Hi, I'd like us to do a hand-bound blank book with wooden covers, for wedding guest books and photo albums. Our shops and two galleries think they can sell about 100 a year. Buyers pay for something visibly made by hand, so the covers need ornament that catches the light in a window, and it mustn't work loose or catch on sleeves. It should sell at around 190 euros, so materials, bought work and our hours have to stay under 80.

I need at least 70 pages, 210 mm or more each way so that a 200 mm square print fits, in paper that takes ink on both sides and won't yellow. It must open flat at the middle for writing, and either cover must lie flat on the table beside the closed pages, for people signing page one. Shops will also stand it part open on its lower edge. Shut, it goes in our gift box, which is 280 x 280 x 30 mm inside, and that includes anything standing up on the covers. Keep it under 1 kg. People will pick it up by one cover, so a cover has to take a 40 N pull away from the spine. It mustn't scratch a polished table, nothing inside the covers may mark the first page, and the page edges must stay behind the covers through dry winters and damp summers.

We have the bindery with its presses, guillotine, sewing frames, foil stamping, leather tools and laser cutter. The joinery next door has planers, a router, drills and a spray booth, and we can buy wire and sheet metal work, castings, printed plastic and the usual binding supplies.

The designer's answer:

**What the box leaves for wood and paper**

The 30 mm gift box and the 70 pages pull against each other, so I start there. I want a heavy drawing paper, close to a light card, at 0.18 mm, so that ink doesn't show through. Four sheets folded together make a section of 16 pages. Four sections give only 64 pages, so I need five, which give 80.

Each section is 1.8 mm thick at its fold: eight layers of paper make 1.44 mm, and the crease that holds the thread adds 0.36 mm. Five make 9 mm. Ten sections of two sheets would turn more easily and still fit the box, but they double the sewing, and sewing is most of the labour in a book like this. The cost limit decides for five.

With covers 6 mm thick and ornament 3 mm high on each, the shut book is 9 + 12 + 6 = 27 mm. Covers of 8 mm would make it 31 mm, too thick for the box. Covers of 4 mm can't hide a knot and still grip an eyelet, as shown below.

The covers are 240 x 250 mm and the pages 232 x 244 mm. This leaves 3 mm of cover beyond the paper at head and tail, and 4 mm at the fore edge.

**A spine that folds flat**

I consider three bindings. Posts through the block are quick, but the pages then bend beside the posts and never lie flat. A glued leather spine is strong, but it stiffens the folds and hides the handwork that the buyer pays for. I choose an open spine: the sections are sewn round eight cords, with no glue, and the cords run on into the covers. The cords are then both backbone and hinge. Opened flat at the middle, the five sections share 180 degrees over four joints, 45 degrees at each.

The cords are 1.5 mm braided waxed linen, and the thread is waxed linen of about 0.35 mm. Only the three inner sections are sewn round the cords. If the end ones were too, each cord would have just 0.9 mm, half a section, in which to bend before it met the cover. I link the end sections to their neighbours' stitches instead, which frees a further section's thickness: 2.7 mm in all. A row of kettle stitches near head and tail ties the ends of the sections together.

The middle of the cords lies 1.8 mm inside the covers' spine edges, so the stitches stay clear of the table if the book is set down on its spine.

**Holding a cord in 6 mm of wood**

A cord led over the outside of the spine edge would be exposed to wear. I drill a 1.8 mm tunnel at 45 degrees from the inner corner instead, so the spine edge stays unbroken. The cord comes into a channel in the inner face, goes out through an eyelet 10 mm from the edge, crosses the outer face, and goes in again through a second eyelet at 25 mm, to a knot.

The knot sets the thickness. It is 3 mm high and lies under the eyelet's rolled end, which takes 0.3 mm. A recess of 3.5 mm therefore keeps it 0.2 mm below the face that meets the first page. That leaves 2.5 mm of wood for the eyelet to grip; in a 4 mm cover it would be 0.5 mm.

The covers are cherry with the grain along the spine. The small bridge of wood between tunnel and channel then has its fibres running across the cord's pull. The bridge's section is a triangle with sides of 1.95 mm, or 1.9 mm². A pull of 40 N over eight cords is 5 N each, and 5 / (2 x 1.9) = 1.3 MPa in shear, against about 11 for cherry.

Wood also moves across its grain. The cords hold the cover only near its spine edge, so the rest is free to swell. If moisture varies by 2 points either way, 240 mm x 0.25% x 2 is about 1.2 mm.

**Ornament that grows out of the lacing**

Inlay would mean slow handwork on every cover, and pressed metal mounts need a die that 100 books can't pay for. Wire needs neither. I put four U-shaped bows of bright 1.5 mm stainless wire on each cover, and let their legs share the eyelets at 25 mm with the cords. Four bows have eight legs, one for each cord, so lacing and ornament fall into one pattern.

Wire and cord take 3 mm of the 3.5 mm bore. Each leg ends in a short foot. The foot drops through the empty eyelet, and the bow slides 2 mm outward to hook it underneath. The cord then fills the space behind the leg, and the bow can slide back by only 0.5 mm, too little to unhook.

A loop of cord ties each crown down, so that it can't swing up and catch a sleeve. This tie also protects the table: it stands 3 mm above the wood and the wire beneath it only 1.5 mm. Lying down, the book rests on the four ties and the cover's rounded fore edge, with all metal clear.

**Making and sewing**

- Covers: 200 a year, routed from planed blanks of two edge-glued boards, outer face first. The spine edge is planed to a bevel of 5 degrees before it is rounded. Eyelet and tie holes are drilled from the outer face and opened by the recesses, so they don't break out. The tunnels are drilled in a jig. Both faces are varnished. The pattern is symmetric from head to tail, so one cover serves front and back.
- Bows: 800 a year, bent from arcs and straights and tumbled bright.
- Sheets: 500 of each of four lengths, cut and pierced flat without a die, then folded. Each is 0.57 mm longer than the one inside it, so their fore edges come level.
- Bought: blackened brass eyelets, cord and thread.

The loose covers get their eyelets first, then bows and ties, because a foot needs an empty eyelet. The cords are stretched on a frame, the three inner sections are sewn on and the end ones linked to them. The covers come last, since the needle must reach the folds. Each is laced while laid open beside the block, then the cords are drawn tight, knotted and fixed with a drop of glue.

**Against the brief**

- Pages: met, 80 pages of 232 x 244 mm.
- Gift box: met, 240 x 250 x 27 mm.
- Mass: met, about 0.8 kg. The covers are 0.41 kg, the paper 2.28 m² x 160 g/m² = 0.36 kg, and the fittings about 0.03 kg.
- Cover flat beside the closed pages: missed as drawn; how near it comes is to be tested. The cover's hinge is near the top of the block, so at 180 degrees it is still about 10.4 mm above the table. To rest on its fore edge it must slope 10.4 mm in 239, or 2.5 degrees, and the block itself leans 1 degree on its ties, so the cover has to turn 3.5 degrees further. A square spine edge would meet the stitches at 180. I therefore bevel it by 5 degrees toward the outer face, which takes off 0.6 mm there and lets the cover turn to 185. I estimate that the cord length needed changes by no more than 0.2 mm between shut and 180, and by about 0.1 mm beyond. Before any covers are routed for sale, the bevel must be tried on a sewn sample. The cover still slopes, so the buyer must first agree that this will do for signing page one.
- Flat at the middle: to be tested. I estimate only 0.8 mm between the covers' spine edges.
- Standing part open: the covers stand 86 degrees apart. Only friction on the shelf holds the angle; to be tested.
- 40 N pull: met in the wood if the cords share it. One cord alone would bring its bridge to 10.5 MPa, almost the limit, so they must be drawn up evenly. Stitches, paper and knots are to be tested.
- Table: met at rest, while the ties last. They are the wearing part, and can be retied from inside; how much sliding they stand is to be tested before release, as the bows depend on them too. If someone leans on the spine side, the cover rocks on to its cords, and the wire then clears the table by only about 0.2 mm; to be tested.
- First page: met for the wire, as the bows' feet lie more than 1 mm below the face. The knots lie only 0.2 to 0.5 mm below it if they are 3 mm high, which is little for hand work, so they are to be tested. Whether the edges of the recesses leave a print under pressure is to be tested.
- Page edges covered: met by estimate. A cover may shift 1.7 mm with a slack knot, which leaves 1.3 mm at head and tail, and 1.1 mm at the fore edge in a dry winter.
- Ornament: met against working loose while the ties last, as each bow is held at three points. Near the eyelets the wire stands about 0.5 mm off the wood, so catching on sleeves is to be tested. Whether the bright wire catches the light is to be judged on a sample in a shop window.
- Paper: acid-free stock, to be tested with ink on both sides. It can still yellow if it contains lignin, so I must choose one that is lignin-free as well; none is chosen yet.
- Cost: not costed, so the 80 euros aren't shown to be kept. Materials, bought work and our hours must be added up before release. Five sections, one cover pattern, no dies and bought eyelets help to keep the cost down.

I accept two more weak spots. Thread makes the folds thicker than the fore edge, 9 mm against 7.2 mm, so the book shuts as a wedge of 0.44 degrees. And the recesses stay visible inside the covers.

design.py (build123d, millimetres) builds the pieces and their assembly, and ends with product, the parts list, where each made piece names the folder of its shop programs. Its other words: bodies: what moves as one, the first standing still; joins: how the copies of a body hold; joints: a tree, each at 0 in the pose drawn; stops: copies that meet at the end of a range; order: each copy with the way it comes from, and how far; show: about six seconds of the product at work; set: formed after fitting; along: threaded on before the wire is fixed; slings: cloth or cord fast to two bodies; bends: pressed aside as the other moves; in_place: wound, tied or threaded where it sits; yearly: how many are made in a year; spec: the ratings, loads, sizes and flows of such a product.

FILE: design.py
"""Hand-bound book: paper sections sewn on eight cords, laced into cherry covers with wire bows."""

from math import cos, pi, radians, sin, tan

from build123d import *


# Cover: x from the spine edge, y along the spine, z from the inner face
HEIGHT, WIDTH, THICK = 250, 240, 6  # the blank is edge-glued from two matched boards
EDGE_R = 1
BEVEL = 5  # degrees, of the spine edge toward the outer face: an open cover turns past 180. x counts from the edge before bevelling
NEAR, FAR, CROWN = 10, 25, 64  # eyelets and tie, from the spine edge
EYELET_HOLE, TIE_HOLE = 4.2, 1.7
TUNNEL_D, TUNNEL_ANGLE, TUNNEL_DEPTH = 1.8, 45, 5  # leads each cord in at the inner corner of the spine edge
DRILL_POINT = 118
RECESS = 3.5  # depth of all recesses in the inner face: a knot lies below the paper
CHANNEL_W, CHANNEL_START = 4, 4.5  # takes the cord from the tunnel to the near eyelet
RECESS_W, KNOT_RECESS, KNOT_SHIFT = 7, 14, 2  # width, length, and offset from the far eyelet toward the spine

# Bow and tie
BOWS, SPAN, BOW_GAP = 4, 43.5, 10
WIRE, FLANK_R, FLANK_ANGLE = 1.5, 35, 30
LEG, FOOT, LEG_R = 5.2, 2.3, 1.5  # each foot passes the empty far eyelet and hooks under it
BOW_TILT = 0.8  # the ends ride on the eyelets, and the tie holds the crown down on the wood
TIE_R = 1.6  # from the crown to each hole of its tie

# Eyelet: narrow flange, barrel 4 across and 4 long before it is set
BARREL, BORE, FLANGE_D, FLANGE_H, MOUTH_R = 4, 3.5, 5.2, 0.4, 0.6
ROLL_D, ROLL_H, ROLL_R = 5, 0.3, 0.5  # its end is rolled over inside the cover

# Paper block
SECTIONS, SHEETS = 5, 4  # sixteen pages a section
PAPER = 0.18  # drawing paper
FOLD_R = PAPER  # inside the inner sheet, where the thread lies; a crease
OVERHANG = 3  # of the covers, at head and tail
FORE_OVERHANG = 4
FOLD_HOLE = 0.6  # one each side of a cord

# Sewing and lacing
CORD = 1.5  # braid, which lies a little wider where it is drawn tight; round throughout
THREAD, KETTLE = 0.35, 1.4
KETTLE_END = 12.5  # from the covers' head and tail to the last holes
KNOT_L, KNOT_W, KNOT_H, KNOT_R = 8, 4.5, 2 * CORD, 1.2  # a knot with its tail
HEEL = 2  # from a shut cover's spine edge to the middle of the cords

OPEN = 43  # each cover's angle from shut
FAN = 20  # between neighbouring sections

BOW_Y = [(i - (BOWS - 1) / 2) * (SPAN + BOW_GAP) for i in range(BOWS)]
ROWS = [y + side * SPAN / 2 for y in BOW_Y for side in (-1, 1)]
EYELETS = [(x, y) for x in (NEAR, FAR) for y in ROWS]
KNOTS = [(FAR - KNOT_SHIFT, y) for y in ROWS] + [(CROWN, y) for y in BOW_Y]
TUNNEL_X = TUNNEL_D / 2 / sin(radians(TUNNEL_ANGLE))  # its mouth stays behind the rounded corner, so the spine edge is unbroken
TUNNELS = [Pos(TUNNEL_X, y) * Rot(0, -90 - TUNNEL_ANGLE, 0) for y in ROWS]
KETTLE_ROWS = [side * (HEIGHT / 2 - KETTLE_END) for side in (-1, 1)]
LEG_X = FAR + (BORE - WIRE) / 2
BOW_DEPTH = CROWN - LEG_X
CROWN_R = (SPAN / 2 - FLANK_R) / cos(radians(FLANK_ANGLE)) + FLANK_R
BOW_STRAIGHT = BOW_DEPTH - CROWN_R - (FLANK_R - CROWN_R) * sin(radians(FLANK_ANGLE))
INNER_R, THIRD_R, SECOND_R, OUTER_R = (FOLD_R + i * PAPER for i in range(SHEETS))
HALF = FOLD_R + SHEETS * PAPER  # half a section's thickness at its fold
SETBACK = HEEL + CORD / 2 + HALF  # from the covers' spine edge to the centres of the folds
PAGE_H, PAGE_W = HEIGHT - 2 * OVERHANG, WIDTH - SETBACK - FORE_OVERHANG
CORD_R = MOUTH_R + CORD / 2
STITCH = (CORD + THREAD) / 2
FOLD_HOLES = sorted([y + side * STITCH for y in ROWS for side in (-1, 1)] + KETTLE_ROWS)

# The cords keep their length, so the open spine is an arc about the origin, and the sections fan out from it
MIDDLE = (SECTIONS + 1) // 2
SPREAD = (MIDDLE - 1) * FAN
AJAR = OPEN - SPREAD  # between a cover and its section
SPINE_R = HALF / tan(radians(FAN / 2))
FOLD_Y = SPINE_R + CORD / 2 + HALF
SECTION_AT = [Rot(0, 0, SPREAD - i * FAN) * Pos(0, FOLD_Y, HEIGHT / 2) for i in range(SECTIONS)]
# A cover swings on the free length of the cords, until its spine edge rests against the stitches.
# On the way it rolls 1 to 2 mm nearer to the spine than this fixed axis takes it
PIVOT = Pos((HEEL - CORD / 2 - THREAD) / 2, 0, -1.5 * HALF)
# The bevel is in line with the axis' height, so that all of it comes to rest against the stitches
BEVEL_X = [(z - PIVOT.position.Z) * tan(radians(BEVEL)) for z in (0, THICK)]
RIGHT = SECTION_AT[-1] * Pos(HALF, -SETBACK) * Rot(90, 90, 0) * PIVOT * Rot(0, -AJAR, 0) * PIVOT.inverse()
LEFT = Pos(0, 0, HEIGHT) * Rot(0, 180, 0) * RIGHT


def round_stock(path, diameter):
    """Wire, cord or thread along a path."""
    path = Wire(path.edges())
    with BuildPart() as stock:
        with BuildSketch(Plane(path @ 0, z_dir=path % 0)):
            Circle(diameter / 2)
        sweep(path=path)
    return stock.part


def knot():
    """Hangs under z = 0, long along x."""
    # A knot and its tail, fixed with a drop of glue, are drawn as a plain pad
    with BuildPart() as pad:
        with BuildSketch():
            SlotOverall(KNOT_L, KNOT_W)
        extrude(amount=-KNOT_H)
        fillet(pad.edges().filter_by(Plane.XY), KNOT_R)
    return pad.part


def in_tunnel(z):
    """The point on a tunnel's axis at that height over the inner face."""
    return TUNNEL_X + z / tan(radians(TUNNEL_ANGLE)), 0, z


def make_cover():
    """Symmetric from head to tail: turned over, the front cover is the back cover."""
    with BuildPart() as cover:
        with BuildSketch(Plane.XZ.offset(HEIGHT / 2)):
            Polygon((BEVEL_X[0], 0), (WIDTH, 0), (WIDTH, THICK), (BEVEL_X[1], THICK), align=None)
        extrude(amount=-HEIGHT)
        fillet(cover.edges(), EDGE_R)
        with BuildSketch():
            with Locations([(0, y) for y in ROWS]):
                SlotCenterPoint(((CHANNEL_START + CHANNEL_W / 2 + NEAR) / 2, 0), (NEAR, 0), CHANNEL_W)
            with Locations([(NEAR, y) for y in ROWS]):
                Circle(RECESS_W / 2)
            with Locations(KNOTS):
                SlotOverall(KNOT_RECESS, RECESS_W)
        extrude(amount=RECESS, mode=Mode.SUBTRACT)
        with Locations([(x, y, THICK) for x, y in EYELETS]):
            Hole(EYELET_HOLE / 2)
        with Locations([(CROWN + side * TIE_R, y, THICK) for side in (-1, 1) for y in BOW_Y]):
            Hole(TIE_HOLE / 2)
        with Locations(TUNNELS):
            Hole(TUNNEL_D / 2, TUNNEL_DEPTH)
            with Locations(Pos(0, 0, -TUNNEL_DEPTH) * Rot(180, 0, 0)):
                point = TUNNEL_D / 2 / tan(radians(DRILL_POINT / 2))
                Cone(TUNNEL_D / 2, 0, point, align=(Align.CENTER, Align.CENTER, Align.MIN), mode=Mode.SUBTRACT)
    return cover.part


def make_eyelet():
    """As set. The flange bears on z = 0; both mouths are round, so that they don't cut the cord."""
    with BuildPart() as eyelet:
        with BuildSketch(Plane.XZ) as wall:
            with Locations((BORE / 2, 0)):
                Rectangle((FLANGE_D - BORE) / 2, FLANGE_H, align=Align.MIN)
                Rectangle((BARREL - BORE) / 2, THICK - RECESS, align=(Align.MIN, Align.MAX))
            with Locations((BORE / 2, RECESS - THICK)):
                Rectangle((ROLL_D - BORE) / 2, ROLL_H, align=(Align.MIN, Align.MAX))
            fillet(wall.vertices().group_by(Axis.X)[0].sort_by(Axis.Y)[-1], MOUTH_R)
            fillet(wall.vertices().group_by(Axis.X)[0].sort_by(Axis.Y)[0], ROLL_R)
            fillet(wall.vertices().group_by(Axis.X)[-1].sort_by(Axis.Y)[-1], FLANGE_H / 2)
        revolve(axis=Axis.Z)
    return eyelet.part


def make_bow():
    """The U lies in z = 0 with its crown toward +x; the legs point down from x = 0."""
    y = -SPAN / 2
    with BuildLine() as path:
        FilletPolyline((FOOT, y, -LEG), (0, y, -LEG), (0, y, 0), (BOW_STRAIGHT, y, 0), radius=LEG_R)
        flank = JernArc((BOW_STRAIGHT, y), (1, 0), FLANK_R, FLANK_ANGLE)
        mirror(about=Plane.XZ)
        JernArc(flank @ 1, flank % 1, CROWN_R, 180 - 2 * FLANK_ANGLE)
    return round_stock(path.line, WIRE)


def make_tie():
    """A loop of cord over a bow's crown, through two holes to a reef knot inside. The floor of its recess is z = 0."""
    top = THICK - RECESS + WIRE + CORD / 2 - TIE_R
    with BuildLine(Plane.XZ) as path:
        Line((TIE_R, -KNOT_H / 2), (TIE_R, top))
        mirror(about=Plane.YZ)
        CenterArc((0, top), TIE_R, 0, 180)
    with BuildPart() as tie:
        add([round_stock(path.line, CORD), knot()])
    return tie.part


def folded_sheet(inside_r):
    """Folded about the z axis, with both leaves toward +y."""
    # The leaves fall together beyond the thread, and the book shuts as a wedge of half a degree; drawn parallel
    with BuildPart() as sheet:
        with BuildSketch():
            for r, mode in (inside_r + PAPER, Mode.ADD), (inside_r, Mode.SUBTRACT):
                Circle(r, mode=mode)
                Rectangle(2 * r, PAGE_W, align=(Align.CENTER, Align.MIN), mode=mode)
        extrude(amount=PAGE_H / 2, both=True)
        with BuildSketch(Plane.XZ):
            with Locations([(0, z) for z in FOLD_HOLES]):
                Circle(FOLD_HOLE / 2)
        extrude(amount=HALF, mode=Mode.SUBTRACT)
    return sheet.part


def make_outer_sheet():
    return folded_sheet(OUTER_R)


def make_second_sheet():
    return folded_sheet(SECOND_R)


def make_third_sheet():
    return folded_sheet(THIRD_R)


def make_inner_sheet():
    return folded_sheet(INNER_R)


def make_thread(linked=False):
    """One section's run: along the inside of the fold, and out and round each cord."""
    # The thread runs on from section to section and is knotted at the kettle rows; each run ends in a hook there
    inside, kettle, hook = THREAD / 2 - FOLD_R, -HALF - KETTLE / 2, (KETTLE + THREAD) / 2
    out = -HALF / 2 if linked else -HALF - CORD / 2
    ends = [(kettle, KETTLE_ROWS[0])] + [(out, z) for z in FOLD_HOLES[1:-1]] + [(kettle, KETTLE_ROWS[1])]
    valley = Vector(SPINE_R + STITCH, 0).rotate(Axis.Y, 1.5 * FAN) - Vector(FOLD_Y, 0)  # beyond the next fold
    link = [Vector(out, STITCH), Vector(-HALF - THREAD, STITCH), valley + Vector(0, STITCH + 1.5 * THREAD)]
    with BuildLine(Plane.YZ) as path:
        for start, end in zip(ends[::2], ends[1::2]):
            FilletPolyline(start, (inside, start[1]), (inside, end[1]), end, radius=THREAD)
        for z in ROWS:
            if linked:
                FilletPolyline(*[(p.X, z + side * p.Y, p.Z) for side in (1, -1) for p in link[::side]], radius=THREAD)
            else:
                CenterArc((out, z), STITCH, 90, 180)
        for side, z in zip((-1, 1), KETTLE_ROWS):
            CenterArc((kettle, z + side * hook), hook, -side * 90, -side * 200)
    return round_stock(path.line, THREAD)


def make_end_thread():
    # The first and last sections are linked round their neighbours' stitches, and leave the cords free to bend as the hinge
    return make_thread(linked=True)


def make_kettle_row():
    # The sewing thread's own chain of knots from section to section is drawn as a separate strand
    with BuildLine() as path:
        CenterArc((0, 0), FOLD_Y - HALF - KETTLE / 2, 90 - SPREAD - FAN / 3, 2 * (SPREAD + FAN / 3))
    return round_stock(path.line, KETTLE)


def make_cord():
    """Across the spine and into the tunnel of each cover."""
    # Each cord runs unbroken from knot to knot; its laced ends, which move with the covers, are drawn apart from it
    cover = Pos(0, 0, -HEIGHT / 2) * RIGHT
    mouth, end = ((cover * Pos(in_tunnel(z))).position for z in (0, CORD))
    with BuildLine() as path:
        spine = CenterArc((0, 0), SPINE_R, 90 - SPREAD, 2 * SPREAD)
        bend = Axis(spine @ 0, spine % 0).intersect(Axis(mouth, end - mouth))
        FilletPolyline(spine @ 0, bend, end, radius=CORD_R)
        mirror([e for e in path.edges() if e.center().X > HALF], about=Plane.YZ)
    return round_stock(path.line, CORD)


def make_lacing():
    """A cord's end: over the bridge behind the tunnel, out through the near eyelet, and in through the far one to a knot.

    It is drawn tight and knotted with the cover laid open; shut, the hinge takes the same length within 0.2 mm."""
    under, high, far = RECESS - ROLL_H, THICK + FLANGE_H + CORD / 2, FAR - (BORE - CORD) / 2
    with BuildLine() as path:
        FilletPolyline(in_tunnel(CORD), in_tunnel(RECESS - CORD / 2), (NEAR - CORD, 0, under - CORD / 2),
                       (NEAR + CORD, 0, high), (far, 0, high), (far, 0, under - KNOT_H / 2), radius=CORD_R)
    with BuildPart() as lacing:
        add([round_stock(path.line, CORD), Pos(LEG_X - (WIRE + KNOT_L) / 2, 0, under) * knot()])
    return lacing.part


if __name__ == "__main__":
    cover, eyelet, bow, tie = make_cover(), make_eyelet(), make_bow(), make_tie()
    outer, second, third, inner = make_outer_sheet(), make_second_sheet(), make_third_sheet(), make_inner_sheet()
    thread, end_thread, kettle_row = make_thread(), make_end_thread(), make_kettle_row()
    cord, lacing = make_cord(), make_lacing()
    covers = LEFT, RIGHT
    bow_at = Pos(CROWN, 0, THICK + WIRE / 2) * Rot(0, BOW_TILT, 0) * Pos(-BOW_DEPTH, 0)
    assembly = Compound(children=[
        *[side * cover for side in covers],  # Cover
        *[side * Pos(x, y, THICK) * eyelet for side in covers for x, y in EYELETS],  # Eyelet
        *[side * Pos(0, y) * bow_at * bow for side in covers for y in BOW_Y],  # Bow
        *[side * Pos(CROWN, y, RECESS) * tie for side in covers for y in BOW_Y],  # Tie
        *[place * outer for place in SECTION_AT],  # Outer sheet
        *[place * second for place in SECTION_AT],  # Second sheet
        *[place * third for place in SECTION_AT],  # Third sheet
        *[place * inner for place in SECTION_AT],  # Inner sheet
        *[place * thread for place in SECTION_AT[1:-1]],  # Thread
        *[place * end_thread for place in (SECTION_AT[0] * Rot(0, 180, 0), SECTION_AT[-1])],  # End thread
        *[Pos(0, 0, HEIGHT / 2 + z) * cord for z in ROWS],  # Cord
        *[side * Pos(0, y) * lacing for side in covers for y in ROWS],  # Lacing
        *[Pos(0, 0, HEIGHT / 2 + z + side * (KETTLE + THREAD) / 2) * kettle_row for side, z in zip((-1, 1), KETTLE_ROWS)],  # Kettle row
    ])


def copies(name, count, group=0):
    return [f"{name}-{group * count + i + 1}" for i in range(count)]


def cover_set(i):
    return [f"Cover-{i + 1}", *copies("Eyelet", len(EYELETS), i), *copies("Bow", BOWS, i), *copies("Tie", BOWS, i), *LACINGS[i]]


def hinge(on, moves, at, side, span, **more):
    """There is no pin: sections and covers hang on cords and stitches, and swing as these bend."""
    return {"name": moves, "type": "hinge", "on": on, "moves": moves, "at": at.position, "axis": [0, 0, -side], "range": span, **more}


NESTED = ["Outer sheet", "Second sheet", "Third sheet", "Inner sheet"]
TURNING = [(MIDDLE + side * i, side) for side in (-1, 1) for i in range(1, MIDDLE)]
COVERS = [("back cover", 1, LEFT, -1), ("front cover", SECTIONS, RIGHT, 1)]
CORDS, KETTLES, LACINGS = copies("Cord", len(ROWS)), copies("Kettle row", 2), [copies("Lacing", len(ROWS), i) for i in (0, 1)]
THREADS = ["End thread-1", *copies("Thread", SECTIONS - 2), "End thread-2"]
LINKS = {1: {"flexes": THREADS[0]}, SECTIONS: {"flexes": THREADS[-1]}}
FACES = [Plane(place) for place in (LEFT, RIGHT)]
SECTION_WAY = [Plane(place).y_dir for place in SECTION_AT]
SECTION_SWING = [-FAN, 180 / (SECTIONS - 1) - FAN]  # each leaf also bends and turns by itself; here a section turns as one
COVER_SWING = [-AJAR, 180 + BEVEL - AJAR]
BLOCK_SHUT, BLOCK_FLAT = ({f"section {i}": angle for i, _ in TURNING} for angle in SECTION_SWING)
COVERS_SHUT = {name: COVER_SWING[0] for name, *_ in COVERS}

product = {
    "name": "Hand-bound book with wooden covers",
    "yearly": 100,
    "pieces": {
        "Cover": {"folder": "cover", "material": "cherry", "finish": "cherry"},
        "Bow": {"folder": "bow", "material": "stainless steel 304", "finish": "stainless steel"},
        "Eyelet": {"bought": "eyelet 4 x 4, blackened brass", "material": "brass C260", "finish": "blackened steel", "set": True},
        **{name: {"folder": name.lower().replace(" ", "_"), "material": "card", "finish": "#e6e3da paper"} for name in NESTED},
        **{name: {"bought": f"braided waxed linen cord {CORD} mm, {length} long", "material": "fabric", "finish": "#1e2438 fabric"}
           for name, length in (("Cord", 300), ("Lacing", 300), ("Tie", 120))},
        **{name: {"bought": "waxed linen thread 25/3", "material": "fabric", "finish": "#14182a fabric"} for name in ("Thread", "End thread")},
        "Kettle row": {"bought": "waxed linen thread 25/3, knotted", "material": "fabric", "finish": "#14182a fabric"},
    },
    "bodies": {
        **{f"section {i}": [f"{name}-{i}" for name in NESTED] + [THREADS[i - 1]] for i in [MIDDLE, *dict(TURNING)]},
        "back cover": cover_set(0), "front cover": cover_set(1),
    },
    "joins": [
        # The eyelets are rolled over
        *[[eyelet, f"Cover-{i + 1}", "stake"] for i in (0, 1) for eyelet in copies("Eyelet", len(EYELETS), i)],
        *[[f"Tie-{k + 1}", held, "tie"] for k in range(2 * BOWS) for held in (f"Bow-{k + 1}", f"Cover-{k // BOWS + 1}")],
        *[[lacing, f"Cover-{i + 1}", "tie"] for i in (0, 1) for lacing in LACINGS[i]],
        *[pair + ("sew",) for sheet in NESTED for pair in zip(THREADS, copies(sheet, SECTIONS))],
        # Of the sections that are sewn to the cords and kettle rows, only the one that stands still is listed
        *[[row, THREADS[MIDDLE - 1], "sew"] for row in CORDS + KETTLES],
    ],
    "joints": [
        # The book is taken up, or laid on a table, to be opened flat
        *[hinge(f"section {i - side}", f"section {i}", SECTION_AT[i - 1] * Pos(-side * HALF, SPINE_R - FOLD_Y), side, SECTION_SWING,
                lifted=True, **LINKS.get(i, {})) for i, side in TURNING],
        # A cover lies open beside the shut block; with the block fanned out, it meets the other cover sooner
        *[hinge(f"section {i}", name, place * PIVOT, side, COVER_SWING, after=BLOCK_SHUT, flexes=CORDS[0])
          for name, i, place, side in reversed(COVERS)],
    ],
    "stops": [
        *[{"joint": f"section {i}", "at": -FAN, "between": [f"Outer sheet-{i}", f"Outer sheet-{i - side}"]} for i, side in TURNING],
        *[{"joint": name, "at": angle, "between": [cover, other]} for cover, (name, i, *_) in zip(copies("Cover", 2), COVERS)
          for angle, other in zip(COVER_SWING, (f"Outer sheet-{i}", THREADS[MIDDLE - 1]))],
    ],
    "slings": [[cord, "back cover", "front cover"] for cord in CORDS] + [[row, "section 2", f"section {SECTIONS - 1}"] for row in KETTLES],
    "bends": [
        # Folds and covers bend the cords and kettle rows as they swing
        *[[row, f"{name}-{i}"] for row in CORDS for name in NESTED for i, _ in TURNING],
        *[[row, cover] for row in CORDS + KETTLES for cover in copies("Cover", 2)],
        *[[thread, row] for thread in THREADS for row in CORDS + KETTLES],
    ],
    "order": [
        # Eyelets, bows and ties go on the loose covers: a bow is dropped into the empty eyelets, and slid outward to hook in
        *[{"group": name, "steps": [
            {"put": copies("Cover", 1, i)},
            {"put": copies("Eyelet", len(EYELETS), i), "from": face.z_dir, "travel": 10},
            {"put": copies("Bow", BOWS, i), "path": [-face.x_dir * (BORE - WIRE), face.z_dir * 10]},
            {"put": copies("Tie", BOWS, i), "in_place": "tied"}]} for i, ((name, *_), face) in enumerate(zip(COVERS, FACES))],
        {"put": CORDS + LACINGS[0] + LACINGS[1]},  # stretched straight on a sewing frame, and knotted only after lacing; shown as laced
        # The end sections are linked on when their neighbours have been sewn
        *[step for i in (*range(2, SECTIONS + 1), 1) for step in (
            {"group": f"section {i}", "steps": [{"put": [f"{NESTED[0]}-{i}"]},
                                                *[{"put": [f"{name}-{i}"], "from": SECTION_WAY[i - 1], "travel": WIDTH} for name in NESTED[1:]]]},
            {"put": [f"@section {i}"], "from": SECTION_WAY[i - 1], "travel": WIDTH},
            {"put": [THREADS[i - 1]], "in_place": "threaded"})],
        {"put": KETTLES, "in_place": "tied"},  # tied knot by knot as each section is sewn
        *[{"put": [f"@{name}"], "along": ends[0]} for (name, *_), ends in zip(COVERS, LACINGS)],  # laced on all eight cords
    ],
    "show": [
        {"move": BLOCK_SHUT | COVERS_SHUT, "seconds": 1},
        {"move": {"front cover": COVER_SWING[1]}, "seconds": 1.8},
        {"move": COVERS_SHUT, "seconds": 1.2},
        {"move": BLOCK_FLAT, "seconds": 1.5},
        {"move": dict.fromkeys(BLOCK_SHUT | COVERS_SHUT, 0), "seconds": 1},
    ],
    "spec": {"size": [340, 242, HEIGHT], "grams": 800, "loads": [{"on": "Cover-2", "newtons": 40, "way": FACES[1].x_dir}]},
}
